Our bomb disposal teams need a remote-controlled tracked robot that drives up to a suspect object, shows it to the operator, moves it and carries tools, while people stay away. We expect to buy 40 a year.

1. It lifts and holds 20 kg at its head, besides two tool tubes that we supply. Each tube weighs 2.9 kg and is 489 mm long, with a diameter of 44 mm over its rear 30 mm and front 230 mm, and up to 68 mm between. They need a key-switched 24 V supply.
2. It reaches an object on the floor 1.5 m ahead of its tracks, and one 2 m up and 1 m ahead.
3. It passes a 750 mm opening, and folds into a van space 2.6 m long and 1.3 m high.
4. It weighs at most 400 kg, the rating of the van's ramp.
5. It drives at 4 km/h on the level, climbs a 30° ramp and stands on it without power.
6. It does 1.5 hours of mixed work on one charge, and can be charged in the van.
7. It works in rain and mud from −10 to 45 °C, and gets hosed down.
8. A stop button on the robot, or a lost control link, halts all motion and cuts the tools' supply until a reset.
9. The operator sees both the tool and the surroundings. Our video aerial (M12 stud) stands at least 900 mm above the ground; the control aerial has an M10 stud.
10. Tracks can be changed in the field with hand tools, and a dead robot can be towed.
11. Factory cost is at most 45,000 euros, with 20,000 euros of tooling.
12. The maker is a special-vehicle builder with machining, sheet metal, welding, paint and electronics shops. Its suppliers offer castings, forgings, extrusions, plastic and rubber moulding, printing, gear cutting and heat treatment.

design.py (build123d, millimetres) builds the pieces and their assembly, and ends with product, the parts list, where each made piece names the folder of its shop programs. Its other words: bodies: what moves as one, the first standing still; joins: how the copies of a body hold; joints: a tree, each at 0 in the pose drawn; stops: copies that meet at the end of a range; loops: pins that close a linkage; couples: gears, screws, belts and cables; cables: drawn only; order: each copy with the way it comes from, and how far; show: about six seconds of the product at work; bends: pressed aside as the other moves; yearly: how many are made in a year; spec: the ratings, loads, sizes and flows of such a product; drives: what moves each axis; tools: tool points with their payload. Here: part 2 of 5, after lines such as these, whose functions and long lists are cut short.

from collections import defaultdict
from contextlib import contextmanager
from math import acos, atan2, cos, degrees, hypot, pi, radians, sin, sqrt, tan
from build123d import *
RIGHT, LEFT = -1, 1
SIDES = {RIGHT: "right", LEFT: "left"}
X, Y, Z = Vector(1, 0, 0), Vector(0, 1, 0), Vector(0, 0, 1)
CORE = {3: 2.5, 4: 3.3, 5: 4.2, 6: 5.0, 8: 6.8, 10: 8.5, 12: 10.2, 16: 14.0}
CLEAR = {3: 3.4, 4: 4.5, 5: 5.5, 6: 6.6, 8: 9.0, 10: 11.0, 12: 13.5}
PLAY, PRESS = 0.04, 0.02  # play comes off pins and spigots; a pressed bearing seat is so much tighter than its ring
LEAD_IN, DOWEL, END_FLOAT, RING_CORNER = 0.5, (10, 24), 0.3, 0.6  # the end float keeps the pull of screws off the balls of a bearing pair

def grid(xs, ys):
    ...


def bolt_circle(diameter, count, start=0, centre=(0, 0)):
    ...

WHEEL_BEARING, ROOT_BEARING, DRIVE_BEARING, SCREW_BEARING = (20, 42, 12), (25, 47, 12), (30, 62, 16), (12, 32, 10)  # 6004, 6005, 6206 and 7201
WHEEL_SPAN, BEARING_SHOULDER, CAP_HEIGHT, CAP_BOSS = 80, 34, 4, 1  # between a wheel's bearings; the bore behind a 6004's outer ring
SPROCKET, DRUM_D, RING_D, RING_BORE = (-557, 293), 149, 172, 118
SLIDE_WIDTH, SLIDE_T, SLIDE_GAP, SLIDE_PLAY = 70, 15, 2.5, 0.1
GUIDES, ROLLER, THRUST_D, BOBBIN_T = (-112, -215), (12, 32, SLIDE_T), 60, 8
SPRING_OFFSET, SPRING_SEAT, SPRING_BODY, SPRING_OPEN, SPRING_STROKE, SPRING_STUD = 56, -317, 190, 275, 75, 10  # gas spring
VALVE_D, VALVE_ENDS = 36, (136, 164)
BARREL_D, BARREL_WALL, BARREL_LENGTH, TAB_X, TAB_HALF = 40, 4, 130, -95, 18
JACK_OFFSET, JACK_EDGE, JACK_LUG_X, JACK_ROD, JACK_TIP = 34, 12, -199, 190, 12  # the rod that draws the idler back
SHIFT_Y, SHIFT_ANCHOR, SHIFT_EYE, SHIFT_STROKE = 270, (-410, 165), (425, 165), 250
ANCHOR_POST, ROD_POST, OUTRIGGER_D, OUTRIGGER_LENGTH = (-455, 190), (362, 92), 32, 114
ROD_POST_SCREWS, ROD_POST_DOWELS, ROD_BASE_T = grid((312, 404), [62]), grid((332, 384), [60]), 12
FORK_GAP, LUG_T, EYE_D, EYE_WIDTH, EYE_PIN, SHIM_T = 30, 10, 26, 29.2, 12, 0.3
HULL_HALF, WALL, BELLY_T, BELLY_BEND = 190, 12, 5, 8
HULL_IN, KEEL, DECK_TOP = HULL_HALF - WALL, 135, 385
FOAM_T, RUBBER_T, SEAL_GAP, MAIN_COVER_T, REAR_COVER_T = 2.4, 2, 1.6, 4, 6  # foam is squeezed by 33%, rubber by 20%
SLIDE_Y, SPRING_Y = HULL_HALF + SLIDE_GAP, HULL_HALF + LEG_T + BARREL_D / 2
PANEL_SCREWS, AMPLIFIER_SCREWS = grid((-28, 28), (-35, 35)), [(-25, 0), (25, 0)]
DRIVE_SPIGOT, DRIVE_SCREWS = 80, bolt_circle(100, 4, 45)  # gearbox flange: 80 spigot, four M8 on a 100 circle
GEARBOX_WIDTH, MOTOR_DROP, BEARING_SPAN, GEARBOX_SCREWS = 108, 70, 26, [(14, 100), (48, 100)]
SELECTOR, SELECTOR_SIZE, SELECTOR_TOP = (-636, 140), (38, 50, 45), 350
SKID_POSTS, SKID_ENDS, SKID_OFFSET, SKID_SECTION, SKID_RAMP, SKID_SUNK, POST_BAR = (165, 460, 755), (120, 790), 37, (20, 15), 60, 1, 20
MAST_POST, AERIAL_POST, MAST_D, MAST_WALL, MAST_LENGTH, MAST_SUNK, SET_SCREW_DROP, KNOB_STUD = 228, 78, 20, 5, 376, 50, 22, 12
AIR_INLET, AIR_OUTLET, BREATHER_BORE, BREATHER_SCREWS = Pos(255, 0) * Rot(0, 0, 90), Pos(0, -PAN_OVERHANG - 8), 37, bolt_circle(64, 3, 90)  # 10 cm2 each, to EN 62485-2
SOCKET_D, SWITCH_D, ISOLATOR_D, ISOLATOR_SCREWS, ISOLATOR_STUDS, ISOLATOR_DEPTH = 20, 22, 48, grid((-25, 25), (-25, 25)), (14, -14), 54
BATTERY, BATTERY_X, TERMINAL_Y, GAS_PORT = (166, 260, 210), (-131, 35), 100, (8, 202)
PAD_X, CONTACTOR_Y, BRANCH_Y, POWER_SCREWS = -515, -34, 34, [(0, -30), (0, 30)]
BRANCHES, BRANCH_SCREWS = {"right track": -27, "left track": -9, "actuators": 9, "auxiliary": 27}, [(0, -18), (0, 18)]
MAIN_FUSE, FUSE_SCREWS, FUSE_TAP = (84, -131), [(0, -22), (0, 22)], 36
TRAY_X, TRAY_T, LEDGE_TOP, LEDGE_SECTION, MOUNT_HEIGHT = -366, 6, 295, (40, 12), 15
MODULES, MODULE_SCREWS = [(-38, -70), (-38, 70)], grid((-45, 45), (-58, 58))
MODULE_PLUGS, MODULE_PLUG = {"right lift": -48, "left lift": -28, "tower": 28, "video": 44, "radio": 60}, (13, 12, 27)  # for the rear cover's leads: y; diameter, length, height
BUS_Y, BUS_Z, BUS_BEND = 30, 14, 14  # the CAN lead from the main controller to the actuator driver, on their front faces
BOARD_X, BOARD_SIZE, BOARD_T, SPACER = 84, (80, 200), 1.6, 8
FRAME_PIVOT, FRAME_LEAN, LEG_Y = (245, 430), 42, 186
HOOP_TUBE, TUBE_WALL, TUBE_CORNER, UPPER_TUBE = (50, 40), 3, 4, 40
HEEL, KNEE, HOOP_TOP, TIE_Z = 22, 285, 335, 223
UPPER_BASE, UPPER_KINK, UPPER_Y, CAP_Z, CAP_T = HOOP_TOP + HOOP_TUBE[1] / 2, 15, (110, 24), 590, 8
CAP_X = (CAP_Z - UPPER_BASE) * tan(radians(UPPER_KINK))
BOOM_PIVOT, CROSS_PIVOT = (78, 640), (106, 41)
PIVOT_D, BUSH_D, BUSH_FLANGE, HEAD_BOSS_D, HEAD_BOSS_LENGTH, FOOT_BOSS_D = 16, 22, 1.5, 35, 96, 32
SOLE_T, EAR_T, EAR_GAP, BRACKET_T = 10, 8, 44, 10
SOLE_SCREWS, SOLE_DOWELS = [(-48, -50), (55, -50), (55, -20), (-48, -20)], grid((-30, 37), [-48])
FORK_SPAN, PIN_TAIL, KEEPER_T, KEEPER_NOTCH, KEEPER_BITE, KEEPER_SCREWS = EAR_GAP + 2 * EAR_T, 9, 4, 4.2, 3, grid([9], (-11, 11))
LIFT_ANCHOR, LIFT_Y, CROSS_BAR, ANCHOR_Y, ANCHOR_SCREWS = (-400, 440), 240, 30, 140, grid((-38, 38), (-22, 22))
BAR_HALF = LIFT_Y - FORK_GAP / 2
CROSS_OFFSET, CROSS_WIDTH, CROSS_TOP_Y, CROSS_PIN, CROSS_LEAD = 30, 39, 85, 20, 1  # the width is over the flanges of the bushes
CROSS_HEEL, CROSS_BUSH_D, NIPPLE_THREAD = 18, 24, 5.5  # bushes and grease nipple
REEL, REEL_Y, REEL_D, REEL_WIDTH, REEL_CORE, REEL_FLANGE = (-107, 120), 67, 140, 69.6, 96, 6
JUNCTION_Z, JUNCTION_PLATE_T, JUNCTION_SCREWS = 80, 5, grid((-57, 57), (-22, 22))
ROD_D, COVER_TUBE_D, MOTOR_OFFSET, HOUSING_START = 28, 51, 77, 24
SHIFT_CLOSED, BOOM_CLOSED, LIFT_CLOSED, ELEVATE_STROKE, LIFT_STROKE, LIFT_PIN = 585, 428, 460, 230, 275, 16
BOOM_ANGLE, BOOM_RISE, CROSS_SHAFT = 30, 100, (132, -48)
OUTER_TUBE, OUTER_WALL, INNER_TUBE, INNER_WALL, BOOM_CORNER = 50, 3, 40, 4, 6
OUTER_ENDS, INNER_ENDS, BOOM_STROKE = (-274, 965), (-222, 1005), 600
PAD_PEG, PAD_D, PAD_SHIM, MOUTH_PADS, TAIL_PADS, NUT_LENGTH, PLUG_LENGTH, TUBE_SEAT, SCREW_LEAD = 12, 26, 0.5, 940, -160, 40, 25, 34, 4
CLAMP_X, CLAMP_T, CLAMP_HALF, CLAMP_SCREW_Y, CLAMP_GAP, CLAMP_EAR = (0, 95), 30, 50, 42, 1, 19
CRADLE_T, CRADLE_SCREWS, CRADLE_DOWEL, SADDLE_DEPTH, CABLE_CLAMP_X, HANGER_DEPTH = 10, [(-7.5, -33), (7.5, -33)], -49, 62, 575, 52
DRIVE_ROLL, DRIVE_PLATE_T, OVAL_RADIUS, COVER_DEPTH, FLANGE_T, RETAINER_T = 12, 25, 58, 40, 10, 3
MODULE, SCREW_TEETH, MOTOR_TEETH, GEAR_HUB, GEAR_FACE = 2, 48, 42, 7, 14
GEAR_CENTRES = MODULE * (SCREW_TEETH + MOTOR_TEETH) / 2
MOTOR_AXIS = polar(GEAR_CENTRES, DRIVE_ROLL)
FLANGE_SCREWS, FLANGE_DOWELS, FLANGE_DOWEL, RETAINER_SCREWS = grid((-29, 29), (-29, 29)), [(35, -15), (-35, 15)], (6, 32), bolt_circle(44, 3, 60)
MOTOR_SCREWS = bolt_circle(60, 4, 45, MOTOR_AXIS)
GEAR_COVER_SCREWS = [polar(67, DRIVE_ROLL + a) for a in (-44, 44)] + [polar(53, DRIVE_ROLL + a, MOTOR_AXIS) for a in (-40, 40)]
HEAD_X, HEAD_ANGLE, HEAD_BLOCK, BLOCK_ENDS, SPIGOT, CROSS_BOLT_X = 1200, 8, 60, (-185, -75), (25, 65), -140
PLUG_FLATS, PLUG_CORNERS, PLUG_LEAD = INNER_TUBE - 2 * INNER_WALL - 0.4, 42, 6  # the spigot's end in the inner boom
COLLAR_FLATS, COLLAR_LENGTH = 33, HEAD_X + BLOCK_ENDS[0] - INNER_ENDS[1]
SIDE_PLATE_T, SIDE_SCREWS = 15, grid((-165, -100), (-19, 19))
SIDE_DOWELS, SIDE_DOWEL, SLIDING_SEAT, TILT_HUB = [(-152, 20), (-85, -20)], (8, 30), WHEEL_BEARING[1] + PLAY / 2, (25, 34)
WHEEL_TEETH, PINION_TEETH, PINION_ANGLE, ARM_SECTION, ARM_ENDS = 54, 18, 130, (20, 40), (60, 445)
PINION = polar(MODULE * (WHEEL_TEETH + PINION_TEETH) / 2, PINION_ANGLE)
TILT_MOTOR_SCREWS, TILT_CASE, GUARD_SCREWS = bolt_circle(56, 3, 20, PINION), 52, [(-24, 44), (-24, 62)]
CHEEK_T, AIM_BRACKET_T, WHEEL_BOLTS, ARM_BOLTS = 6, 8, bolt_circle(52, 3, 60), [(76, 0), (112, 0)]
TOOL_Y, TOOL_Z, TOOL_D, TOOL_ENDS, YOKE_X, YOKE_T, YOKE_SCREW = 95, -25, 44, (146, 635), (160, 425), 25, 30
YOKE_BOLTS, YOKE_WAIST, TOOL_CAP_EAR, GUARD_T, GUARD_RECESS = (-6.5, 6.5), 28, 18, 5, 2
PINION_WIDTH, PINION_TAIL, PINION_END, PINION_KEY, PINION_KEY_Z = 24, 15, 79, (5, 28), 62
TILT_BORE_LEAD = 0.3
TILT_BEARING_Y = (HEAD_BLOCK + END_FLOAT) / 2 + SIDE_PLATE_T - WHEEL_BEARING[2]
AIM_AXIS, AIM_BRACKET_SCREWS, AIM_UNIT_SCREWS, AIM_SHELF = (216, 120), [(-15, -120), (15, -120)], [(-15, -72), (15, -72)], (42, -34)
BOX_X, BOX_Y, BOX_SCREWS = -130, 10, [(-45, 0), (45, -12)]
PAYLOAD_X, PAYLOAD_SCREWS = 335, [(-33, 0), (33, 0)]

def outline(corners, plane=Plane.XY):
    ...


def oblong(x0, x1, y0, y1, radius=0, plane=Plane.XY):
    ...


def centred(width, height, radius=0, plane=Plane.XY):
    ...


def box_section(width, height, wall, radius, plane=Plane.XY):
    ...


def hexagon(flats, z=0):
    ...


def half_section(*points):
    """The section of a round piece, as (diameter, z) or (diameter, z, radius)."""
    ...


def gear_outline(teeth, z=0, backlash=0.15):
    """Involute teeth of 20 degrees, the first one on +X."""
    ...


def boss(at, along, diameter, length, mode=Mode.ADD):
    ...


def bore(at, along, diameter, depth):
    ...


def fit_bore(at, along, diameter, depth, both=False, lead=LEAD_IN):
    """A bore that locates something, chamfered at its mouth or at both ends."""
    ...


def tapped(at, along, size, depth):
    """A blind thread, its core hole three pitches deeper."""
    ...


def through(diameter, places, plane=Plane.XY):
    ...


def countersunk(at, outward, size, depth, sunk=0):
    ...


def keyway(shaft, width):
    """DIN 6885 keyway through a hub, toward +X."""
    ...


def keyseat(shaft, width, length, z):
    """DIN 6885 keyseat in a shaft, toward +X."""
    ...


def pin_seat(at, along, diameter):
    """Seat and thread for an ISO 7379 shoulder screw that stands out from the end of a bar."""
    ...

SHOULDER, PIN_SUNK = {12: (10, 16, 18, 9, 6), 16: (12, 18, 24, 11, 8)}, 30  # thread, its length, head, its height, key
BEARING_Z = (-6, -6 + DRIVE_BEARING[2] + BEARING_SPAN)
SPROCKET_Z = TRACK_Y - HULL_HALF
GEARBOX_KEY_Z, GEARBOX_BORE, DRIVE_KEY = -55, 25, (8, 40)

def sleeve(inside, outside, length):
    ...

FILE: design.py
def make_slide_tab():
    spring = SPRING_Y - SLIDE_Y - SLIDE_T
    side = [(TAB_HALF, 0), (TAB_HALF, 28, 20), (10, spring + JACK_OFFSET + JACK_EDGE, 10)]
    with BuildPart() as tab:
        extrude(outline([(SPRING_OFFSET + s * x, *rest) for s in SIDES for x, *rest in side[::-s]]), LUG_T)
        through(10, [(SPRING_OFFSET, spring)])
        through(8, [(SPRING_OFFSET, spring + JACK_OFFSET)])
    return tab.part


def make_jack_lug():
    side = [(TAB_HALF, 13), (10, JACK_OFFSET + JACK_EDGE, 10)]
    with BuildPart() as lug:
        extrude(outline(side + [(-x, *rest) for x, *rest in side[::-1]]), LUG_T)
        through(BARREL_D, [(0, 0)])
        through(10, [(0, JACK_OFFSET)])
    return lug.part


def make_spring_barrel():
    with BuildPart() as barrel:
        boss((0, 0, 0), Z, BARREL_D, BARREL_LENGTH)
        Hole(BARREL_D / 2 - BARREL_WALL)
    return barrel.part


def make_barrel_end():
    with BuildPart() as end:
        extrude(outline([(-20, -BARREL_D / 2), (20, -BARREL_D / 2), (20, 20, 20), (-20, 20, 20)]), LUG_T)
        through(10, [(0, 0)])
    return end.part


def make_outrigger():
    with BuildPart() as bar:
        boss((0, 0, 0), Z, OUTRIGGER_D, OUTRIGGER_LENGTH)
    return bar.part


def make_outrigger_base():  # its foot passes under the front gib
    x, z = ROD_POST
    with BuildPart() as base:
        extrude(outline([(294, 44, 6), (422, 44, 6), (422, 82, 10), (x + 24, z + 26, 22), (x - 24, z + 26, 20), (x - 24, 84, 5), (294, 84, 6)]), ROD_BASE_T)
        through(OUTRIGGER_D + 0.2, [ROD_POST])
        through(CLEAR[12], ROD_POST_SCREWS)
        through(DOWEL[0], ROD_POST_DOWELS)
    return base.part


def anchor_lug(pin):
    with BuildPart() as lug:
        extrude(outline([(-482, 217, 26), (-482, 165, 26), (-425, 149, 20), (-394, 149, 15), (-394, 180, 15), (-440, 217, 26)]), LUG_T)
        through(OUTRIGGER_D + 0.2, [ANCHOR_POST])
        through(pin, [SHIFT_ANCHOR])
    return lug.part


def rod_lug(pin):
    with BuildPart() as lug:
        extrude(outline([(338, 69, 23), (385, 69, 23), (385, 119, 30), (441, 141, 14), (441, 181, 15), (398, 181, 15), (338, 116, 40)]), LUG_T)
        through(OUTRIGGER_D + 0.2, [ROD_POST])
        through(pin, [SHIFT_EYE])
    return lug.part


def make_inner_anchor_lug():
    return anchor_lug(SHOULDER[EYE_PIN][0])


def make_outer_anchor_lug():
    return anchor_lug(EYE_PIN)


def make_inner_rod_lug():
    return rod_lug(SHOULDER[EYE_PIN][0])


def make_outer_rod_lug():
    return rod_lug(EYE_PIN)


def make_skid_post():
    with BuildPart() as post:
        extrude(centred(POST_BAR, POST_BAR), SPROCKET_Z + SKID_OFFSET + 10)
        through(6, [(0, SPROCKET_Z + s * SKID_OFFSET) for s in SIDES], Plane.XZ)
    return post.part


def make_track_skid():
    (width, height), (start, end) = SKID_SECTION, SKID_ENDS
    with BuildPart() as skid:
        ramp = height / 2 * tan(radians(SKID_RAMP))
        extrude(outline([(start - ramp, -height), (end + ramp, -height), (end - ramp, 0), (start + ramp, 0)], Plane.XZ), width / 2, both=True)
        for x in SKID_POSTS:
            countersunk((x, 0, 0), Z, 6, height, SKID_SUNK)
    return skid.part


# ---------------------------------------------------------------- lift frame
SHOULDER_RUN = HOOP_TOP - KNEE
MITRE = 22.5


def hoop_tube(start, end, mitres):
    """A length of the hoop along Z; the inside of the hoop lies toward -Y."""
    half = HOOP_TUBE[1]
    first, last = (half * tan(radians(m)) for m in mitres)
    extrude(box_section(*HOOP_TUBE, TUBE_WALL, TUBE_CORNER, Plane.XY.offset(start - half)), end - start + 2 * half)
    extrude(outline([(-half, start + first), (half, start - first), (half, end + last), (-half, end - last)], Plane.YZ), half, both=True, mode=Mode.INTERSECT)


def make_lower_leg():
    with BuildPart() as leg:
        hoop_tube(-HEEL, KNEE, (0, MITRE))
        through(FOOT_BOSS_D, [(0, 0)], Plane.XZ)
        through(CROSS_BAR, [(0, TIE_Z)], Plane.XZ)
    return leg.part


def make_hoop_shoulder():
    with BuildPart() as shoulder:
        hoop_tube(0, SHOULDER_RUN * sqrt(2), (MITRE, MITRE))
    return shoulder.part


def make_hoop_cross_tube():
    with BuildPart() as cross:
        hoop_tube(SHOULDER_RUN - LEG_Y, LEG_Y - SHOULDER_RUN, (MITRE, MITRE))
        for s in SIDES:
            bore((0, 0, s * UPPER_Y[0]), Y, CLEAR[6], HOOP_TUBE[1])  # vents the upper legs
    return cross.part


def upper_leg_plane(s):
    """Where an upper leg stands on the hoop, its Z along the tube."""
    foot, top = Vector(0, s * UPPER_Y[0], UPPER_BASE), Vector(CAP_X, s * UPPER_Y[1], CAP_Z)
    return Plane((foot + top) / 2, x_dir=Y.cross(top - foot) * s, z_dir=(top - foot) * s), (top - foot).length


def make_upper_leg():
    plane, length = upper_leg_plane(LEFT)
    level = Vector(plane.x_dir.Z, plane.y_dir.Z, plane.z_dir.Z)
    with BuildPart() as leg:
        extrude(box_section(UPPER_TUBE, UPPER_TUBE, TUBE_WALL, TUBE_CORNER), length, both=True)
        for end in (-1, 1):
            split(bisect_by=Plane(Z * end * length / 2, z_dir=level * -end))
    return leg.part


def make_frame_cap():
    with BuildPart() as cap:
        extrude(centred(58, 96, 3), CAP_T)
    return cap.part


def make_frame_ear():
    base, rear = CAP_Z + CAP_T - BOOM_PIVOT[1], CAP_X - BOOM_PIVOT[0] - 26
    with BuildPart() as ear:
        extrude(outline([(rear, base), (rear + 52, base), (26, -10, 26), (26, 26, 25), (-22, 26, 25)]), EAR_T)
        through(HEAD_BOSS_D + 0.2, [(0, 0)])
    return ear.part


def make_head_boss():
    return sleeve(BUSH_D, HEAD_BOSS_D, HEAD_BOSS_LENGTH)


def make_foot_boss():
    return sleeve(BUSH_D, FOOT_BOSS_D - 0.1, HOOP_TUBE[1])


def flanged_bush(pin, seat, lead):
    inside, outside = pin + 0.1, seat + 0.08  # the bore closes by about 0.07 when the bush is pressed in
    with BuildPart() as bush:
        revolve(half_section((inside, -16), (seat - 1, -16), (outside, -15), (outside, 0), (30, 0), (30, BUSH_FLANGE - LEAD_IN), (29, BUSH_FLANGE),
                             (inside + 2 * lead, BUSH_FLANGE), (inside, BUSH_FLANGE - lead)))
    return bush.part


def make_pivot_bush():
    return flanged_bush(PIVOT_D, BUSH_D, LEAD_IN)


def make_cross_bush():  # at 8 kN a pair bears 13 MPa, and the flange that takes the side thrust 17
    return flanged_bush(CROSS_PIN, CROSS_BUSH_D, CROSS_LEAD)


def make_tie_bar():
    with BuildPart() as bar:
        Cylinder(CROSS_BAR / 2, 2 * BAR_HALF)
        chamfer(bar.edges().filter_by(GeomType.CIRCLE), LEAD_IN)
        for s in SIDES:
            pin_seat(Z * s * BAR_HALF, Z * -s, LIFT_PIN)
    return bar.part


def make_anchor_bar():
    with BuildPart() as bar:
        Box(CROSS_BAR, CROSS_BAR, 2 * BAR_HALF)
        for s in SIDES:
            pin_seat(Z * s * BAR_HALF, Z * -s, LIFT_PIN)
    return bar.part


def make_anchor_cheek():
    base, half = DECK_TOP + SOLE_T - LIFT_ANCHOR[1], CROSS_BAR / 2
    side = [(half + 0.1, -half), (half + 0.1, 8), (27, 8, 4), (44, base)]
    with BuildPart() as cheek:
        extrude(outline(side + [(-x, *rest) for x, *rest in side[::-1]]), LUG_T)
    return cheek.part


def make_anchor_sole():
    with BuildPart() as sole:
        extrude(centred(104, 72, 6), SOLE_T)
        through(CLEAR[8], ANCHOR_SCREWS)
    return sole.part


def make_foot_sole():
    with BuildPart() as sole:
        extrude(outline([(-62, -64, 6), (69, -64, 6), (69, 5, 6), (40, 31, 6), (-40, 31, 6), (-62, 5, 6)]), SOLE_T)
        through(CLEAR[8], SOLE_SCREWS)
        through(DOWEL[0], SOLE_DOWELS)
    return sole.part


def keeper_screws(pin):
    return [(pin / 2 - KEEPER_BITE + x, y) for x, y in KEEPER_SCREWS]


def kept_pin(diameter):
    """It ends flush with the outside of its fork, where the track passes; on the inside a keeper lies in its notch."""
    with BuildPart() as pin:
        boss((0, 0, -PIN_TAIL), Z, diameter - PLAY, PIN_TAIL + FORK_SPAN)
        chamfer(pin.edges().filter_by(GeomType.CIRCLE), 1)
        extrude(oblong(diameter / 2 - KEEPER_BITE, diameter, -diameter, diameter), -KEEPER_NOTCH, mode=Mode.SUBTRACT)
    return pin.part


def make_frame_pin():
    return kept_pin(PIVOT_D)


def make_cross_pin():
    return kept_pin(CROSS_PIN)


def make_pin_keeper():
    with BuildPart() as keeper:
        extrude(oblong(0, 17, -18, 18, 3), KEEPER_T)
        through(CLEAR[5], KEEPER_SCREWS)
    return keeper.part


def make_foot_ear():
    base = DECK_TOP + SOLE_T - FRAME_PIVOT[1]
    with BuildPart() as ear:
        extrude(outline([(-34, base), (34, base), (16, 21, 20), (-16, 21, 20)]), EAR_T)
        fit_bore((0, 0, 0), Z, PIVOT_D, EAR_T, both=True)
        through(5, [(y, -x) for x, y in keeper_screws(PIVOT_D)])
    return ear.part


def make_cross_bracket():
    x, z = CROSS_PIVOT
    with BuildPart() as bracket:
        extrude(outline([(2, 36, 4), (x - 2, z - 18, 20), (x + 18, z - 18, 16), (x + 18, z + 12, 18), (60, z + 39, 25), (22, 130, 4), (2, 130, 4)]), BRACKET_T)
        fit_bore((x, z, 0), Z, CROSS_PIN, BRACKET_T, both=True)
        through(5, [(x - dx, z + dz) for dx, dz in keeper_screws(CROSS_PIN)])
    return bracket.part


def make_cross_block():
    """Half of a cross joint: it turns on two bushes along Y, with grease fed between them, and forks round the actuator's eye."""
    half, top, floor = FORK_GAP / 2 + LUG_T, CROSS_OFFSET + 12, CROSS_OFFSET - EYE_D / 2 - 2
    fork = [(FORK_GAP / 2, floor), (FORK_GAP / 2, top - CROSS_LEAD), (FORK_GAP / 2 + CROSS_LEAD, top)]
    face = CROSS_WIDTH / 2 - BUSH_FLANGE
    ear = [(face, -CROSS_HEEL, 3), (face, floor + 3, 10), (10, top, 10)]
    with BuildPart() as block:
        extrude(outline(ear + [(-y, *rest) for y, *rest in ear[::-1]], Plane.YZ), half, both=True)
        extrude(outline(fork + [(-x, z) for x, z in fork[::-1]], Plane.XZ), CROSS_WIDTH, both=True, mode=Mode.SUBTRACT)
        fit_bore((0, -face, 0), Y, CROSS_BUSH_D, 2 * face, both=True)
        bore((half, 0, 0), -X, 6, NIPPLE_THREAD + 2.5)
        bore((half, 0, 0), -X, CORE[6], half)
        fit_bore((half, 0, CROSS_OFFSET), -X, EYE_PIN, 2 * half)
    return block.part


def make_junction_plate():
    with BuildPart() as plate:
        extrude(outline([(-66, -105, 5), (66, -63, 5), (66, 63, 5), (-66, 105, 5)]), JUNCTION_PLATE_T)
        through(5, JUNCTION_SCREWS)
    return plate.part


def make_reel_bracket():
    with BuildPart() as bracket:
        root = -UPPER_TUBE / 2 - REEL[0]
        extrude(outline([(-18, -18, 17), (root, -24), (root, 24), (-18, 18, 17)]), EAR_T)
        through(EYE_PIN, [(0, 0)])
    return bracket.part


def make_reel():
    with BuildPart() as reel:
        revolve(half_section((12.2, 0), (REEL_D - 2, 0), (REEL_D, 1), (REEL_D, REEL_FLANGE), (REEL_CORE, REEL_FLANGE), (REEL_CORE, REEL_WIDTH - 14), (REEL_D, REEL_WIDTH - 14),
                             (REEL_D, REEL_WIDTH - 9), (REEL_D - 2, REEL_WIDTH - 8), (44, REEL_WIDTH - 8), (40, REEL_WIDTH), (12.2, REEL_WIDTH)))
    return reel.part


def make_drag_washer():
    with BuildPart() as washer:
        boss((0, 0, 0), Z, 24, 3)
        Hole(6.25)
    return washer.part


# ---------------------------------------------------------------- boom; cold-drawn tubes to EN 10305, with no bead inside, that stand on their corner
def make_outer_boom():
    with BuildPart() as tube:
        extrude(box_section(OUTER_TUBE, OUTER_TUBE, OUTER_WALL, BOOM_CORNER, Plane.YZ.offset(OUTER_ENDS[0])), OUTER_ENDS[1] - OUTER_ENDS[0])
        for plane in (Plane.XY, Plane.XZ):
            through(PAD_PEG, [(MOUTH_PADS, 0)], plane)
    return tube.part


def make_inner_boom():
    with BuildPart() as tube:
        extrude(box_section(INNER_TUBE, INNER_TUBE, INNER_WALL, BOOM_CORNER, Plane.YZ.offset(INNER_ENDS[0])), INNER_ENDS[1] - INNER_ENDS[0])
        for plane in (Plane.XY, Plane.XZ):
            through(PAD_PEG, [(TAIL_PADS, 0)], plane)
        bore(X * INNER_ENDS[0], X, TUBE_SEAT, NUT_LENGTH)
        with Locations(Plane(X * (INNER_ENDS[0] + NUT_LENGTH), z_dir=X)):
            Cone(TUBE_SEAT / 2, 0, 0.3 * TUBE_SEAT, align=(Align.CENTER, Align.CENTER, Align.MIN), mode=Mode.SUBTRACT)
        for way in (Y, Z, -Y, -Z):
            countersunk(X * (INNER_ENDS[0] + NUT_LENGTH / 2) + way * INNER_TUBE / 2, way, 4, INNER_WALL)
    return tube.part


def make_boom_wiper():
    with BuildPart() as wiper:
        extrude(centred(OUTER_TUBE, OUTER_TUBE, BOOM_CORNER), RUBBER_T)
        extrude(centred(INNER_TUBE - 0.4, INNER_TUBE - 0.4, BOOM_CORNER), RUBBER_T, mode=Mode.SUBTRACT)
    return wiper.part


def make_wear_pad():
    """Its peg only holds it for assembly; after that it is captive between the tubes."""
    face, peg = (OUTER_TUBE - INNER_TUBE) / 2 - OUTER_WALL - PAD_SHIM - 0.15, OUTER_WALL + PAD_SHIM
    with BuildPart() as pad:
        revolve(half_section((0, -peg), (PAD_PEG - 1, -peg), (PAD_PEG + 0.08, LEAD_IN - peg), (PAD_PEG + 0.08, 0), (PAD_D, 0), (PAD_D, face - 0.6), (PAD_D - 2, face), (0, face)))
    return pad.part


def make_pad_shim():  # cut in thicknesses to 1.0 and chosen to suit the tubes
    return make_washer(PAD_PEG + 0.3, PAD_D, PAD_SHIM)


def make_boom_flange():
    with BuildPart() as flange:
        extrude(centred(84, 84, 10), FLANGE_T)
        extrude(centred(OUTER_TUBE + 0.3, OUTER_TUBE + 0.3, BOOM_CORNER, Plane.XY.rotated((0, 0, 45))), FLANGE_T, mode=Mode.SUBTRACT)
        through(8, FLANGE_SCREWS)
        through(FLANGE_DOWEL[0], FLANGE_DOWELS)
    return flange.part


def oval():
    return oblong(-OVAL_RADIUS, GEAR_CENTRES + OVAL_RADIUS, -OVAL_RADIUS, OVAL_RADIUS, OVAL_RADIUS, Plane.XY.rotated((0, 0, DRIVE_ROLL)))


def make_drive_plate():
    with BuildPart() as plate:
        extrude(oval(), DRIVE_PLATE_T)
        through(24, [(0, 0)])
        fit_bore((0, 0, DRIVE_PLATE_T), -Z, SCREW_BEARING[1] - PRESS, 2 * SCREW_BEARING[2])
        fit_bore((*MOTOR_AXIS, 0), Z, 40, DRIVE_PLATE_T)
        through(FLANGE_DOWEL[0], FLANGE_DOWELS)
        through(CLEAR[8], FLANGE_SCREWS)
        through(CLEAR[5], MOTOR_SCREWS)
        through(CLEAR[4], GEAR_COVER_SCREWS)
        for place in RETAINER_SCREWS:
            tapped((*place, DRIVE_PLATE_T), -Z, 4, 9)
    return plate.part


def make_gear_cover():
    with BuildPart() as cover:
        extrude(oval(), COVER_DEPTH)
        for centre, teeth in (((0, 0), SCREW_TEETH), (MOTOR_AXIS, MOTOR_TEETH)):
            bore((*centre, 0), Z, MODULE * (teeth + 2) + 8, COVER_DEPTH - 3)
        for place in GEAR_COVER_SCREWS:
            tapped((*place, 0), Z, 4, 12)
    return cover.part


def make_bearing_retainer():
    with BuildPart() as retainer:
        boss((0, 0, 0), Z, 56, RETAINER_T)
        through(27, [(0, 0)])
        through(CLEAR[4], RETAINER_SCREWS)
    return retainer.part


def boom_gear(teeth):
    with BuildPart() as gear:
        extrude(gear_outline(teeth, GEAR_HUB), GEAR_FACE, dir=Z)
        revolve(half_section((0, 0), (18, 0), (18, 1), (24, 1), (24, GEAR_HUB), (0, GEAR_HUB)))
        Hole(SCREW_BEARING[0] / 2)
        keyway(SCREW_BEARING[0], 4)
    return gear.part


def make_screw_gear():
    return boom_gear(SCREW_TEETH)


def make_motor_gear():
    return boom_gear(MOTOR_TEETH)


VEE = OUTER_TUBE / sqrt(2)


def make_clamp_saddle():
    with BuildPart() as saddle:
        extrude(outline([(-CLAMP_HALF, -SADDLE_DEPTH, 3), (CLAMP_HALF, -SADDLE_DEPTH, 3), (CLAMP_HALF, -CLAMP_GAP), (VEE - CLAMP_GAP, -CLAMP_GAP), (0, -VEE, 5.5),
                         (CLAMP_GAP - VEE, -CLAMP_GAP), (-CLAMP_HALF, -CLAMP_GAP)]), CLAMP_T / 2, both=True)
        for s in SIDES:
            tapped((s * CLAMP_SCREW_Y, -CLAMP_GAP, 0), -Y, 8, 18)
            for z, y in CRADLE_SCREWS:
                tapped((s * CLAMP_HALF, y, z), X * -s, 8, 18)
            fit_bore((s * CLAMP_HALF, CRADLE_DOWEL, 0), X * -s, DOWEL[0], DOWEL[1] - CRADLE_T + 2)
    return saddle.part


def make_clamp_cap():
    side = [(VEE - CLAMP_GAP, CLAMP_GAP), (CLAMP_HALF, CLAMP_GAP), (CLAMP_HALF, CLAMP_EAR, 1), (32, CLAMP_EAR, 6)]
    with BuildPart() as strap:
        extrude(outline([(0, VEE, 5.5), *side, (0, CLAMP_EAR + 32, 13), *[(-x, *rest) for x, *rest in side[::-1]]]), CLAMP_T / 2, both=True)
        through(CLEAR[8], grid((-CLAMP_SCREW_Y, CLAMP_SCREW_Y), [0]), Plane.XZ)
    return strap.part

def make_cable_hanger():
    side = [(13, -HANGER_DEPTH, 6), (CLAMP_HALF, -28, 6), (CLAMP_HALF, -CLAMP_GAP), (VEE - CLAMP_GAP, -CLAMP_GAP)]
    with BuildPart() as hanger:
        extrude(outline([*side, (0, -VEE, 5.5), *[(-x, *rest) for x, *rest in side[::-1]]]), CLAMP_T / 2, both=True)
        for s in SIDES:
            tapped((s * CLAMP_SCREW_Y, -CLAMP_GAP, 0), -Y, 8, 18)
        bore((0, -HANGER_DEPTH, 0), Y, 8, HANGER_DEPTH)
    return hanger.part


def make_cradle_plate():
    x, z = CROSS_SHAFT
    with BuildPart() as plate:
        extrude(outline([(-22, -18, 6), (-22, -BOOM_RISE - 23, 18), (x + 24, z - 20, 22), (x + 24, -24, 20), (115, -18, 20)]), CRADLE_T)
        fit_bore((0, -BOOM_RISE, 0), Z, PIVOT_D, CRADLE_T, both=True)
        fit_bore((x, z, 0), Z, 25, CRADLE_T, both=True)
        through(DOWEL[0], grid(CLAMP_X, [CRADLE_DOWEL]))
        through(CLEAR[8], [(clamp + dx, dz) for clamp in CLAMP_X for dx, dz in CRADLE_SCREWS])
    return plate.part


JOURNAL = [CROSS_TOP_Y + end * (CROSS_WIDTH + 1) / 2 for end in SIDES]


def make_cross_shaft():
    root, end = JOURNAL
    side = [(28, CLAMP_HALF), (25 - PLAY, CLAMP_HALF), (25 - PLAY, root), (CROSS_PIN - PLAY, root, CROSS_LEAD), (CROSS_PIN - PLAY, end - LEAD_IN), (CROSS_PIN - 1, end), (0, end)]
    with BuildPart() as shaft:
        revolve(half_section(*side, *[(d, -z, *rest) for d, z, *rest in side[::-1]]))
        for s in SIDES:
            tapped(Z * s * end, Z * -s, 10, 21)
    return shaft.part


# ---------------------------------------------------------------- head
def spigot_section():
    (diameter, length), back = SPIGOT, -COLLAR_LENGTH - PLUG_LENGTH
    return half_section((0, back), (PLUG_CORNERS - 2 * PLUG_LEAD, back), (PLUG_CORNERS, back + PLUG_LEAD), (PLUG_CORNERS, 0), (diameter - PLAY, 0),
                        (diameter - PLAY, length - 1), (diameter - 2, length), (0, length))


def make_head_spigot():
    """Its square plug fills the inner boom. The collar stops on the end of the tube, and leaves it free for a 3 mm fillet weld all round."""
    tube_end = Plane.XY.rotated((0, 0, 45)).offset(-COLLAR_LENGTH)
    with BuildPart() as spigot:
        extrude(centred(PLUG_FLATS, PLUG_FLATS, plane=tube_end), -PLUG_LENGTH)
        extrude(centred(COLLAR_FLATS, COLLAR_FLATS, plane=tube_end), COLLAR_LENGTH + SPIGOT[1])
        revolve(spigot_section(), mode=Mode.INTERSECT)
        through(8.2, [(0, CROSS_BOLT_X - BLOCK_ENDS[0])], Plane.YZ)
    return spigot.part


def make_head_block():
    """Its sides are milled to width, and each dowel hole is reamed right through, so that both side plates stand in line."""
    half = HEAD_BLOCK / 2
    with BuildPart() as block:
        extrude(centred(HEAD_BLOCK, HEAD_BLOCK, plane=Plane.YZ.offset(BLOCK_ENDS[0])), BLOCK_ENDS[1] - BLOCK_ENDS[0])
        fit_bore(X * BLOCK_ENDS[0], X, SPIGOT[0], BLOCK_ENDS[1] - BLOCK_ENDS[0])
        bore((CROSS_BOLT_X, 0, 0), -Z, 8.2, half)
        bore((CROSS_BOLT_X, 0, 0), Z, 8, half)
        for s in SIDES:
            for x, z in SIDE_SCREWS:
                tapped((x, s * half, z), Y * -s, 8, 17)
        for x, z in SIDE_DOWELS:
            fit_bore((x, half, z), -Y, SIDE_DOWEL[0] - PRESS / 2, HEAD_BLOCK, both=True)
        for x, y in BOX_SCREWS:
            tapped((BOX_X + x, BOX_Y + y, half), -Z, 5, 10)
    return block.part


def head_plate(corners, outside):
    """A side plate of the head. The tilt bearing goes in from the face at z = outside, the pinion's from the other.

    The inner rings are fast on their shafts; the outer rings slide in these seats, and each pair floats between its two shoulders.
    """
    extrude(outline(corners), SIDE_PLATE_T)
    through(BEARING_SHOULDER, [(0, 0), PINION])
    for place, face in (((0, 0), outside), (PINION, SIDE_PLATE_T - outside)):
        fit_bore((*place, face), -Z if face else Z, SLIDING_SEAT, WHEEL_BEARING[2])
    for place in SIDE_DOWELS:
        fit_bore((*place, SIDE_PLATE_T - outside), Z if outside else -Z, SIDE_DOWEL[0] + PLAY / 2, SIDE_PLATE_T)
    through(CLEAR[8], SIDE_SCREWS)


def make_right_head_plate():
    with BuildPart() as plate:
        head_plate([(-180, -30, 4), (30, -30, 30), (30, 20, 30), (-10, 90, 20), (-82, 90, 14), (-90, 30, 10), (-180, 30, 4)], SIDE_PLATE_T)
        through(CLEAR[6], TILT_MOTOR_SCREWS)
    return plate.part


def make_left_head_plate():
    with BuildPart() as plate:
        head_plate([(-180, -30, 4), (30, -30, 30), (30, 20, 30), (-28, 84, 28), (-77, 84, 24), (-70, 30, 6), (-180, 30, 4)], 0)
    return plate.part


def make_gear_guard():
    with BuildPart() as guard:
        extrude(outline([(-36, 72, 8), (50, 52, 30), (140, -22, 8), (100, -84, 90), (40, -114, 90), (-18, -112, 8), (-16, -50, 40), (-36, 0, 40)]), GUARD_T)
        extrude(outline([(-10, 57, 9), (46, 44, 22), (129, -23, 9), (94, -77, 80), (38, -106, 80), (-8, -104, 9)], Plane.XY.offset(GUARD_T)), -GUARD_RECESS, mode=Mode.SUBTRACT)
        through(CLEAR[5], GUARD_SCREWS)
    return guard.part


def make_tilt_wheel():
    """Its hub centres both cheeks and stands proud of them, so that only turned faces lie between the bearings.

    The teeth are nitrided, and run on the harder pinion in an adhesive MoS2 open-gear grease.
    """
    hub, half = TILT_HUB[0] - PLAY, TILT_HUB[1] / 2
    with BuildPart() as wheel:
        extrude(gear_outline(WHEEL_TEETH), ARM_SECTION[0] / 2, both=True)  # without the root radius of 0.38 modules that the hob leaves
        revolve(half_section((0, -half), (hub - 1, -half), (hub, LEAD_IN - half), (hub, half - LEAD_IN), (hub - 1, half), (0, half)))
        fit_bore((0, 0, -half), Z, WHEEL_BEARING[0], 2 * half, both=True, lead=TILT_BORE_LEAD)
        through(8.2, WHEEL_BOLTS)
    return wheel.part


PINION_SHOULDER, PINION_JOURNAL = (HEAD_BLOCK - END_FLOAT) / 2, HEAD_BLOCK / 2 + WHEEL_BEARING[2] + 2


def make_tilt_pinion():
    """Cut on a shaft that runs in both side plates; Z = 0 in the middle of its teeth."""
    seat, tail = WHEEL_BEARING[0] + PRESS / 2, PINION_TAIL - PLAY
    with BuildPart() as pinion:
        revolve(half_section((0, -PINION_JOURNAL), (seat - 1, -PINION_JOURNAL), (seat, LEAD_IN - PINION_JOURNAL), (seat, -PINION_SHOULDER), (25, -PINION_SHOULDER),
                             (25, PINION_SHOULDER), (seat, PINION_SHOULDER), (seat, PINION_JOURNAL - LEAD_IN), (seat - 1, PINION_JOURNAL), (tail, PINION_JOURNAL, 1),
                             (tail, PINION_END - LEAD_IN), (tail - 1, PINION_END), (0, PINION_END)))
        extrude(gear_outline(PINION_TEETH), PINION_WIDTH / 2, both=True)
        keyseat(PINION_TAIL, *PINION_KEY, PINION_KEY_Z)
    return pinion.part


def make_tilt_shaft():
    seat, end = WHEEL_BEARING[0], HEAD_BLOCK / 2 + SIDE_PLATE_T - LEAD_IN
    with BuildPart() as shaft:
        Cylinder((seat - PLAY / 2) / 2, 2 * end)
        chamfer(shaft.edges().filter_by(GeomType.CIRCLE), LEAD_IN)
        for s in SIDES:
            tapped(Z * s * end, Z * -s, 10, 20)
    return shaft.part


def make_tilt_spacer():
    return sleeve(WHEEL_BEARING[0] + 0.2, 26, TILT_BEARING_Y - TILT_HUB[1] / 2)


def make_head_cheek():
    with BuildPart() as cheek:
        extrude(outline([(-38, -38, 37), (44, -38, 14), (56, -140, 15), (96, -128, 15), (130, -20, 20), (130, 20, 8), (50, 20, 20), (20, 38, 37), (-38, 38, 37)]), CHEEK_T)
        through(TILT_HUB[0], [(0, 0)])
        through(8.2, WHEEL_BOLTS + ARM_BOLTS)
        through(18, [(75, -112)])  # eye for a hook and line
    return cheek.part


def make_tool_arm():
    with BuildPart() as arm:
        extrude(centred(*ARM_SECTION, plane=Plane.YZ.offset(ARM_ENDS[0])), ARM_ENDS[1] - ARM_ENDS[0])
        through(8.2, ARM_BOLTS, Plane.XZ)
        through(6, [(AIM_AXIS[0] + x, AIM_AXIS[1] + z) for x, z in AIM_BRACKET_SCREWS], Plane.XZ)
        for x, dx in grid(YOKE_X, YOKE_BOLTS):
            tapped((x + dx, 0, -ARM_SECTION[1] / 2), Z, 6, 16)
        for x, y in PAYLOAD_SCREWS:
            tapped((PAYLOAD_X + x, y, ARM_SECTION[1] / 2), -Z, 5, 10)
    return arm.part


def make_tool_yoke():
    """Y = 0 on the axes of the two tools."""
    pad, end = -ARM_SECTION[1] / 2 - TOOL_Z, TOOL_Y + YOKE_SCREW + 8
    side = [(40, pad - YOKE_WAIST, 20), (70, -34, 20), (end - 14, -34, 12), (end, -20, 8), (end, -CLAMP_GAP / 2), (40, -CLAMP_GAP / 2, 20), (20, pad, 10)]
    with BuildPart() as yoke:
        extrude(outline(side + [(-x, *rest) for x, *rest in side[::-1]]), YOKE_T / 2, both=True)
        through(TOOL_D, grid((-TOOL_Y, TOOL_Y), [0]))
        through(CLEAR[6], grid([0], YOKE_BOLTS), Plane.XZ)
        for x, dx in grid((-TOOL_Y, TOOL_Y), (-YOKE_SCREW, YOKE_SCREW)):
            tapped((x + dx, -CLAMP_GAP / 2, 0), -Y, 6, 14)
    return yoke.part


def make_tool_cap():
    end = YOKE_SCREW + 8
    side = [(end, CLAMP_GAP / 2), (end, TOOL_CAP_EAR, 2), (22, TOOL_CAP_EAR, 6), (12, 29, 14)]
    with BuildPart() as cap:
        extrude(outline(side + [(-x, *rest) for x, *rest in side[::-1]]), YOKE_T / 2, both=True)
        through(TOOL_D, [(0, 0)])
        through(CLEAR[6], grid((-YOKE_SCREW, YOKE_SCREW), [0]), Plane.XZ)
    return cap.part


def make_camera_bracket():
    with BuildPart() as bracket:
        extrude(oblong(-28, 28, -134, -63, 6), AIM_BRACKET_T)
        through(CLEAR[6], AIM_BRACKET_SCREWS + AIM_UNIT_SCREWS)
    return bracket.part


# ---------------------------------------------------------------- frames of the links, as posed
FRAME = Pos(FRAME_PIVOT[0], 0, FRAME_PIVOT[1]) * Rot(0, -FRAME_LEAN, 0)
UPPER = FRAME * Pos(0, 0, UPPER_BASE) * Rot(0, UPPER_KINK, 0)
BOOM = Pos((FRAME * Pos(BOOM_PIVOT[0], 0, BOOM_PIVOT[1])).position) * Rot(0, -BOOM_ANGLE, 0) * Pos(0, 0, BOOM_RISE)
WRIST = BOOM * Pos(HEAD_X, 0, 0)
HEAD = WRIST * Rot(0, -HEAD_ANGLE, 0)


def beside(place, y):
    """A point of a side view, so far to the left."""
    return Vector(place[0], y, place[1])


def lift_pins(s):
    return beside(LIFT_ANCHOR, s * LIFT_Y), (FRAME * Pos(0, s * LIFT_Y, TIE_Z)).position


def cross_centres(s):
    return (FRAME * Pos(beside(CROSS_PIVOT, s * LEG_Y))).position, (BOOM * Pos(beside(CROSS_SHAFT, s * CROSS_TOP_Y))).position


def boom_pins(s):
    low, high = cross_centres(s)
    way = Vector(high.X - low.X, 0, high.Z - low.Z).normalized()
    return low + way * CROSS_OFFSET, high - way * CROSS_OFFSET


# ---------------------------------------------------------------- bought units
def actuator_eye(pin):
    boss((0, -EYE_WIDTH / 2, 0), Y, EYE_D - EYE_PIN + pin, EYE_WIDTH)
    through(pin, [(0, 0)], Plane.XZ)


def actuator_case(sizes, stroke, pin=EYE_PIN):
    """Z runs from the rear pin along the rod; the motor lies toward +X."""
    housing, motor, tube = sizes
    seam, ends = (HOUSING_START + housing) / 2, (-34, MOTOR_OFFSET + 38)
    with BuildPart() as case:
        extrude(outline([(ends[0], -37, 14), (ends[1], -37, 30), (ends[1], 37, 30), (ends[0], 37, 14)], Plane.XY.offset(HOUSING_START)), housing - HOUSING_START)
        fillet(case.faces().sort_by(Axis.Z)[0].edges(), 5)
        extrude(outline([(ends[0] - 1, -38.5, 15), (ends[1] + 1.5, -38.5, 31), (ends[1] + 1.5, 38.5, 31), (ends[0] - 1, 38.5, 15)], Plane.XY.offset(housing - 9)), 6)  # gasket flange
        extrude(oblong(30, 34, -38.5, 38.5, plane=Plane.XY.offset(HOUSING_START + 6)), housing - HOUSING_START - 14)  # rib
        extrude(oblong(ends[0] - 0.8, ends[1] + 0.8, -1, 1, plane=Plane.XY.offset(HOUSING_START + 6)), housing - HOUSING_START - 14)  # seam
        for place in grid((38, MOTOR_OFFSET + 15), (-22, 22)):
            boss((*place, HOUSING_START), -Z, 9, 2.5)  # cover screws
        for place in grid((-24, 34), (-27, 27)):
            boss((*place, housing), Z, 9, 3)
        boss((0, 0, seam), Z, COVER_TUBE_D, tube - seam)
        boss((0, 0, tube - 14), Z, COVER_TUBE_D + 2, 14)  # wiper cap
        boss((MOTOR_OFFSET, 0, seam), Z, 70, motor - seam - 6)
        boss((MOTOR_OFFSET, 0, motor - 26), Z, 73, 14)  # brush cap
        boss((MOTOR_OFFSET, 0, motor - 6), Z, 26, 6)
        boss((0, 0, 0), Z, 24, HOUSING_START)
        actuator_eye(pin)
        bore((0, 0, tube - 15), -Z, 40.2, stroke + 25)
        bore((0, 0, tube), -Z, ROD_D + 0.1, 15)
    return case.part


def actuator_rod(sizes, closed, stroke, pin=EYE_PIN):
    """Z = 0 at its pin; the drive nut at its inner end runs between the ends of the cover tube."""
    nut = sizes[2] - 40 - stroke - closed
    with BuildPart() as rod:
        revolve(half_section((0, nut), (40, nut), (40, nut + 25), (ROD_D, nut + 25), (ROD_D, -15), (22, -12), (22, 0), (0, 0)))
        actuator_eye(pin)
    return rod.part


GAS_GUIDE, GAS_PISTON = SPRING_BODY - 12, 6


def make_gas_spring():
    """Its piston runs in oil and stands rigid until a valve in the collar opens: by its solenoid, by its hand screw, or under overload."""
    floor = GAS_GUIDE - SPRING_STROKE - GAS_PISTON
    with BuildPart() as cylinder:
        revolve(half_section((0, -SPRING_STUD), (10, -SPRING_STUD), (10, 0), (28, 0, 2), (28, VALVE_ENDS[0]), (VALVE_D, VALVE_ENDS[0], 2), (VALVE_D, VALVE_ENDS[1], 2),
                             (28, VALVE_ENDS[1]), (28, SPRING_BODY, 2), (14.1, SPRING_BODY), (14.1, GAS_GUIDE), (24.2, GAS_GUIDE), (24.2, floor), (0, floor)))
        # The hand screw lies flush and takes a key, so that it passes the front leg while the spring is screwed in
        extrude(Plane((VALVE_D / 2, 0, VALVE_ENDS[1] - 9), z_dir=X) * hexagon(4), -3, mode=Mode.SUBTRACT)
    return cylinder.part


def make_gas_spring_rod():
    piston = GAS_GUIDE - SPRING_OPEN
    with BuildPart() as rod:
        revolve(half_section((0, piston - GAS_PISTON), (24, piston - GAS_PISTON), (24, piston), (14, piston), (14, 0), (10, 0), (10, SPRING_STUD), (0, SPRING_STUD)))
    return rod.part


def make_roller_race():
    inside, _, width = ROLLER
    with BuildPart() as race:
        revolve(half_section((inside, 0), (24, 0), (24, 2), (18, 2), (18, width - 2), (24, width - 2), (24, width), (inside, width)))
    return race.part


def make_guide_roller():
    _, outside, width = ROLLER
    with BuildPart() as roller:
        revolve(half_section((24.2, 0.5), (outside, 0.5, 0.6), (outside, width - 0.5, 0.6), (24.2, width - 0.5), (24.2, width - 2.1), (18.1, width - 2.1), (18.1, 2.1), (24.2, 2.1)))
    return roller.part


def gearbox_screws(s):
    """The four of the flange, then the two that hold the unit by itself."""
    return DRIVE_SCREWS + [(x, s * drop) for x, drop in GEARBOX_SCREWS]


def make_drive_gearmotor(s):
    """Right-angle gearbox with its selector, motor, brake and speed sensor; Z points out of the hull along the output."""
    drop, back = s * MOTOR_DROP, -WALL - GEARBOX_WIDTH
    middle = -WALL - GEARBOX_WIDTH / 2 - 4
    with BuildPart() as unit:
        boss((0, 0, back), Z, 124, GEARBOX_WIDTH)
        extrude(oblong(0, 62, *sorted((0, s * (MOTOR_DROP + 50))), 10, Plane.XY.offset(back)), GEARBOX_WIDTH)
        boss((0, 0, -WALL), Z, DRIVE_SPIGOT, WALL + BEARING_Z[0] - 0.4)
        chamfer(unit.faces().sort_by(Axis.Z)[-1].edges(), 1)
        selector = Plane((SELECTOR[0] - SPROCKET[0], s * (SPROCKET[1] - SELECTOR_TOP), SELECTOR[1] - HULL_HALF), x_dir=X, z_dir=Y * -s)
        length, width, height = SELECTOR_SIZE
        extrude(oblong(-length / 2, length, -width / 2, width / 2, 4, selector), -height)
        extrude(selector * hexagon(10), 12)  # turned by hand to neutral, for towing
        boss((62, drop, middle), X, 110, 195)
        boss((257, drop, middle), X, 90, 38)
        boss((295, drop, middle), X, 50, 16)
        through(45.2, [(0, 0)])
        bore((0, 0, 0), -Z, 54, WALL)
        bore((0, 0, -75), Z, 90.4, 30)
        for place in gearbox_screws(s):
            bore((*place, -WALL), -Z, 8, 20)
    return unit.part


def make_drive_output():
    with BuildPart() as output:
        boss((0, 0, -WALL - GEARBOX_WIDTH), Z, 45, GEARBOX_WIDTH)
        boss((0, 0, -74.9), Z, 90, 29.8)
        Hole(GEARBOX_BORE / 2)
        keyway(GEARBOX_BORE, 8)
    return output.part


def make_shaft_seal():
    with BuildPart() as seal:
        revolve(half_section((38, 0), (41, 0), (41, 5), (49, 5), (49, 0), (52, 0), (52, 7), (38, 7)))
    return seal.part


def make_battery():
    with BuildPart() as battery:
        extrude(centred(*BATTERY[:2], 6), BATTERY[2])
        for s in SIDES:
            boss((0, s * TERMINAL_Y, BATTERY[2]), Z, 18, 16)
            boss((0, s * BATTERY[1] / 2, GAS_PORT[1]), Y * s, 6, GAS_PORT[0])  # gas ports: one takes a hose, the other is plugged
    return battery.part


def make_traction_controller():
    with BuildPart() as controller:
        extrude(centred(84, 46, 4), -95)
        for place in AMPLIFIER_SCREWS:
            bore((*place, 0), -Z, 6, 12)
        for place in grid((-28, 0, 28), (-11, 11)):
            boss((*place, -95), -Z, 10, 8)
    return controller.part


def make_contactor():
    with BuildPart() as contactor:
        extrude(centred(40, 71, 4), 4)
        extrude(centred(56, 46, 5), 62)
        for x in (-16, 16):
            boss((x, 0, 62), Z, 12, 12)
        through(CLEAR[5], POWER_SCREWS)
    return contactor.part


def make_main_fuse():
    with BuildPart() as holder:
        extrude(centred(24, 56, 4), 4)
        extrude(centred(70, 28, 4), 24)
        for x in (-25, 25):
            boss((x, 0, 24), Z, 12, 16)
        extrude(centred(14, 24, 2), FUSE_TAP)  # the charging lead's fuse
        through(CLEAR[5], FUSE_SCREWS)
    return holder.part


def make_branch_fuses():
    with BuildPart() as block:
        extrude(centred(60, 72, 4), 28)
        extrude(oblong(-29, -15, BRANCHES["right track"] - 7, BRANCHES["actuators"] + 7, 2), 31)  # bus bar of the drive rail
        for place in grid((-22, 22), BRANCHES.values()):
            boss((*place, 28), Z, 9, 12)
        for place in BRANCH_SCREWS:
            bore((*place, 4), Z, 10, 30)
        through(CLEAR[5], BRANCH_SCREWS)
    return block.part


def make_module(s, fins):
    with BuildPart() as module:
        extrude(centred(110, 128, 4), 3)
        extrude(centred(110, 104, 4), 36)
        for k in range(fins):
            y = 12 * (k - (fins - 1) / 2)
            extrude(oblong(-50, 50, y - 1.5, y + 1.5), 46)
        for y in MODULE_PLUGS.values():
            if s * y > 0:
                boss((-55, y - MODULES[s == LEFT][1], MODULE_PLUG[2]), -X, *MODULE_PLUG[:2])  # each plug has its own keying
        boss((55, s * BUS_Y - MODULES[s == LEFT][1], BUS_Z), X, *MODULE_PLUG[:2])
        through(CLEAR[4], MODULE_SCREWS)
    return module.part


def make_rubber_mount():
    with BuildPart() as mount:
        boss((0, 0, 0), Z, 18, MOUNT_HEIGHT)
        boss((0, 0, 0), -Z, 5, 10)
        bore((0, 0, MOUNT_HEIGHT), -Z, 5, 8)
    return mount.part


def make_board_spacer():
    with BuildPart() as spacer:
        extrude(hexagon(5.5), SPACER)
        boss((0, 0, 0), -Z, 3, 6)
        bore((0, 0, SPACER), -Z, 3, 6)
    return spacer.part


SOCKET_TAIL, PLUG_TOP = 14, 58


def make_socket():
    with BuildPart() as socket:
        extrude(hexagon(27), 4)
        boss((0, 0, -SOCKET_TAIL), Z, SOCKET_D, SOCKET_TAIL + 18)
    return socket.part


def make_plug():
    with BuildPart() as plug:
        revolve(half_section((SOCKET_D, 6), (27, 6), (27, 20), (22, 22), (22, 30), (24, 30), (24, 36), (19, 38), (13, PLUG_TOP), (0, PLUG_TOP), (0, 18), (SOCKET_D, 18)))
    return plug.part


def make_gland():
    with BuildPart() as gland:
        revolve(half_section((0, -8), (16, -8), (16, 0), (15.2, 0), (15.2, 5.5), (21.2, 5.5), (21.2, 19), (15.2, 25), (0, 25)))
        extrude(hexagon(19), 3.5)
        Hole(4)
    return gland.part


def make_capped_socket():
    with BuildPart() as socket:
        extrude(hexagon(27), 4)
        revolve(half_section((0, -SOCKET_TAIL), (SOCKET_D, -SOCKET_TAIL), (SOCKET_D, 6), (25, 6), (25, 20, 2), (0, 20)))
    return socket.part


def make_breather():
    """A stack with four gauzed windows under a hood, whose skirt hangs lower than their sills against jets from the side and from below."""
    with BuildPart() as breather:
        revolve(half_section((BREATHER_BORE, 0), (74, 0), (74, 3), (39.4, 3), (39.4, 31), (53.4, 31), (53.4, 10), (55.4, 10), (55.4, 33, 2), (0, 33), (0, 31), (BREATHER_BORE, 31)))
        for window in ((46, 22), (22, 46)):
            extrude(centred(*window, plane=Plane.XY.offset(17)), 13, mode=Mode.SUBTRACT)
        through(CLEAR[4], BREATHER_SCREWS)
    return breather.part


def make_blanking_plug():
    with BuildPart() as plug:
        revolve(half_section((0, -8), (SOCKET_D, -8), (SOCKET_D, 0), (26, 0), (26, 4, 1), (0, 4)))
        extrude(hexagon(10, 4), -7, mode=Mode.SUBTRACT)
    return plug.part


def make_clamp_knob():
    with BuildPart() as knob:
        revolve(half_section((0, -KNOB_STUD), (6.8, -KNOB_STUD), (8, 0.6 - KNOB_STUD), (8, 0), (40, 0), (50, 3), (50, 22, 12), (0, 22)))
    return knob.part


def make_eye_bolt():
    with BuildPart() as bolt:
        revolve(half_section((0, -13), (8, -13), (8, 0), (20, 0), (17, 6), (0, 6)))
        with Locations(Plane.YZ), Locations((0, 18.5)):
            Torus(14, 4)
    return bolt.part


SWITCH_BARREL, CONTACT_DEPTH = 20, 44


def switch_barrel():
    boss((0, 0, 0), -Z, SWITCH_D, SWITCH_BARREL)
    boss((0, 0, 0), Z, 30, 10)
    extrude(oblong(0, SWITCH_D / 2 + 1.6, -1.4, 1.4), -4)


def make_stop_button():
    with BuildPart() as button:
        switch_barrel()
        revolve(half_section((0, 10), (20, 10), (20, 18), (40, 18), (40, 30, 7), (0, 30)))
    return button.part


def make_key_switch():
    with BuildPart() as switch:
        switch_barrel()
        extrude(oblong(-10, 10, 6, 32, 4, Plane.XZ), 1.2, both=True)
    return switch.part


def make_contact_block():
    with BuildPart() as block:
        extrude(hexagon(28), -8)
        extrude(centred(32, 42, 3, Plane.XY.offset(-8)), 8 - CONTACT_DEPTH)
        bore((0, 0, 0), -Z, SWITCH_D, SWITCH_BARREL - 2)
    return block.part


def make_isolator():
    with BuildPart() as isolator:
        extrude(centred(64, 64, 7), 5)
        revolve(half_section((0, -38), (ISOLATOR_D, -38, 3), (ISOLATOR_D, 5), (42, 14), (16, 14), (16, 26), (0, 26)))
        extrude(centred(44, 8, 3, Plane.XY.offset(22)), 16)
        for x in ISOLATOR_STUDS:
            boss((x, 0, 0), -Z, 10, ISOLATOR_DEPTH)
        through(CLEAR[5], ISOLATOR_SCREWS)
    return isolator.part


def make_video_aerial():
    with BuildPart() as aerial:
        revolve(half_section((0, -24), (12, -24), (12, 0), (86, 0, 2), (86, 10), (82, 10), (82, 110, 6), (0, 110)))
        boss((0, 0, 52), -X - Y, 14, 58)  # capped test socket
    return aerial.part


def make_whip_aerial():
    with BuildPart() as aerial:
        revolve(half_section((0, -16), (10, -16), (10, 0), (24, 0), (24, 16), (13, 20), (11, 70), (5, 80), (4, 330), (0, 330)))
        for way in (X + Y, X - Y):
            boss(Z * 8 - way.normalized() * 65, way, 6, 130)  # ground plane
    return aerial.part


def enclosure(length, width, height, screws, sockets=(), outlets=()):
    """A sealed die-cast box with a lid, on a flange; each outlet is a gland that grips its cable."""
    with BuildPart() as box:
        extrude(centred(2 * max(screws)[0] + 14, 60, 5), 4)
        extrude(centred(length, width, 6), height - 7)
        extrude(centred(length + 2, width + 2, 7, Plane.XY.offset(height - 7)), 7)
        chamfer(box.faces().sort_by(Axis.Z)[-1].edges(), 1.5)
        for place in grid((7 - length / 2, length / 2 - 7), (7 - width / 2, width / 2 - 7)):
            boss((*place, height), Z, 7, 2)
        through(CLEAR[5], screws)
        extrude(centred(length - 2 * BOX_WALL, width - 2 * BOX_WALL, 2, Plane.XY.offset(4)), height - 8, mode=Mode.SUBTRACT)
        for place in sockets:
            bore(place, X, SOCKET_D, SOCKET_TAIL + 2)
        for place, inward, diameter in outlets:
            boss(place, -inward, diameter + 8, GLAND_HEIGHT)
            bore(Vector(place) - inward * GLAND_HEIGHT, inward, diameter + 0.2, GLAND_HEIGHT + BOX_WALL + 2)
    return box.part


JUNCTION_BOX, HEAD_BOX, PAYLOAD_BOX = (82, 130, 62), (76, 76, 72), (50, 68, 46)
HEAD_SOCKETS, BOX_WALL, GLAND_HEIGHT = [(-HEAD_BOX[0] / 2, -15, 48), (-HEAD_BOX[0] / 2, 16, 28)], 6, 10
HEAD_OUTLETS = [((8, -HEAD_BOX[1] / 2, 56), Y, 6), *[((x, HEAD_BOX[1] / 2, 50), -Y, 6) for x in (-12, 6, 24)]]
PAYLOAD_SOCKETS, PAYLOAD_INLET = [(-PAYLOAD_BOX[0] / 2, s * 16, 23) for s in SIDES], ((PAYLOAD_BOX[0] / 2, -16, 24), -X, 6)
JUNCTION_OUTLETS = {"conduit": ((JUNCTION_BOX[0] / 2, 0, 36), -X, 16),
                    **{("deck", s): ((-JUNCTION_BOX[0] / 2, s * -14, 34), X, 10) for s in SIDES},
                    **{("coil", s): ((JUNCTION_BOX[0] / 2, s * 40, 40), -X, 7) for s in SIDES}}


def make_junction_box():
    return enclosure(*JUNCTION_BOX, JUNCTION_SCREWS, outlets=JUNCTION_OUTLETS.values())


def make_head_box():
    return enclosure(*HEAD_BOX, BOX_SCREWS, HEAD_SOCKETS, HEAD_OUTLETS)


def make_payload_box():
    return enclosure(*PAYLOAD_BOX, PAYLOAD_SCREWS, PAYLOAD_SOCKETS, [PAYLOAD_INLET])


GEAR_END = DRIVE_PLATE_T + GEAR_HUB + GEAR_FACE
BOOM_KEY_Z, BOOM_MOTOR_LENGTH = DRIVE_PLATE_T + 11, 232


def gear_journal(start):
    """The end of a shaft in the boom's gear case: a keyed seat and an M10 thread."""
    boss((0, 0, start), Z, SCREW_BEARING[0], GEAR_END - LEAD_IN - start)
    boss((0, 0, start), Z, 10, GEAR_END + 14 - start)
    keyseat(SCREW_BEARING[0], 4, 16, BOOM_KEY_Z)


def make_boom_motor():
    end = -BOOM_MOTOR_LENGTH
    with BuildPart() as motor:
        revolve(half_section((16.2, 4), (39.9, 4), (39.9, 0), (88, 0), (88, -24), (80, -26), (80, -44), (88, -46), (88, end + 8, 4), (26, end + 8), (26, end), (0, end),
                             (0, -40), (30.2, -40), (30.2, -20), (16.2, -20)))
        for x, y in MOTOR_SCREWS:
            bore((x - MOTOR_AXIS[0], y - MOTOR_AXIS[1], 0), -Z, 5, 13)
        revolve(half_section((87, -50), (90, -50), (90, -62), (87, -62)))  # clamp band
        revolve(half_section((86.4, end + 20), (90, end + 20), (90, end + 21), (86.4, end + 21)), mode=Mode.SUBTRACT)  # seam of the end cap
        extrude(hexagon(27, end + 8), -5)  # conduit nut
        for place in bolt_circle(64, 4, 45):
            boss((*place, end + 8), -Z, 8, 2.5)  # tie screws
    return motor.part


def make_boom_motor_shaft():
    with BuildPart() as shaft:
        boss((0, 0, -39.9), Z, 30, 19.8)
        boss((0, 0, -30), Z, 16, 30 + DRIVE_PLATE_T)
        gear_journal(DRIVE_PLATE_T)
    return shaft.part


def make_lead_screw():  # Tr20x4, with a stop collar at each end of the stroke
    shoulder, home = DRIVE_PLATE_T - 2 * SCREW_BEARING[2], OUTER_ENDS[0] - INNER_ENDS[0]
    out = home - NUT_LENGTH - BOOM_STROKE
    with BuildPart() as screw:
        revolve(half_section((0, shoulder), (18, shoulder), (18, home + 8), (28, home + 8), (28, home), (20, home), (20, out), (30, out), (30, out - 10), (0, out - 10)))
        gear_journal(shoulder)
    return screw.part


NUT_D = TUBE_SEAT - 0.1


def make_lead_nut():
    with BuildPart() as nut:
        boss(-X * NUT_LENGTH / 2, X, NUT_D, NUT_LENGTH)
        through(20.1, [(0, 0)], Plane.YZ)
        for plane in (Plane.XY, Plane.XZ):
            through(4, [(0, 0)], plane)
    return nut.part
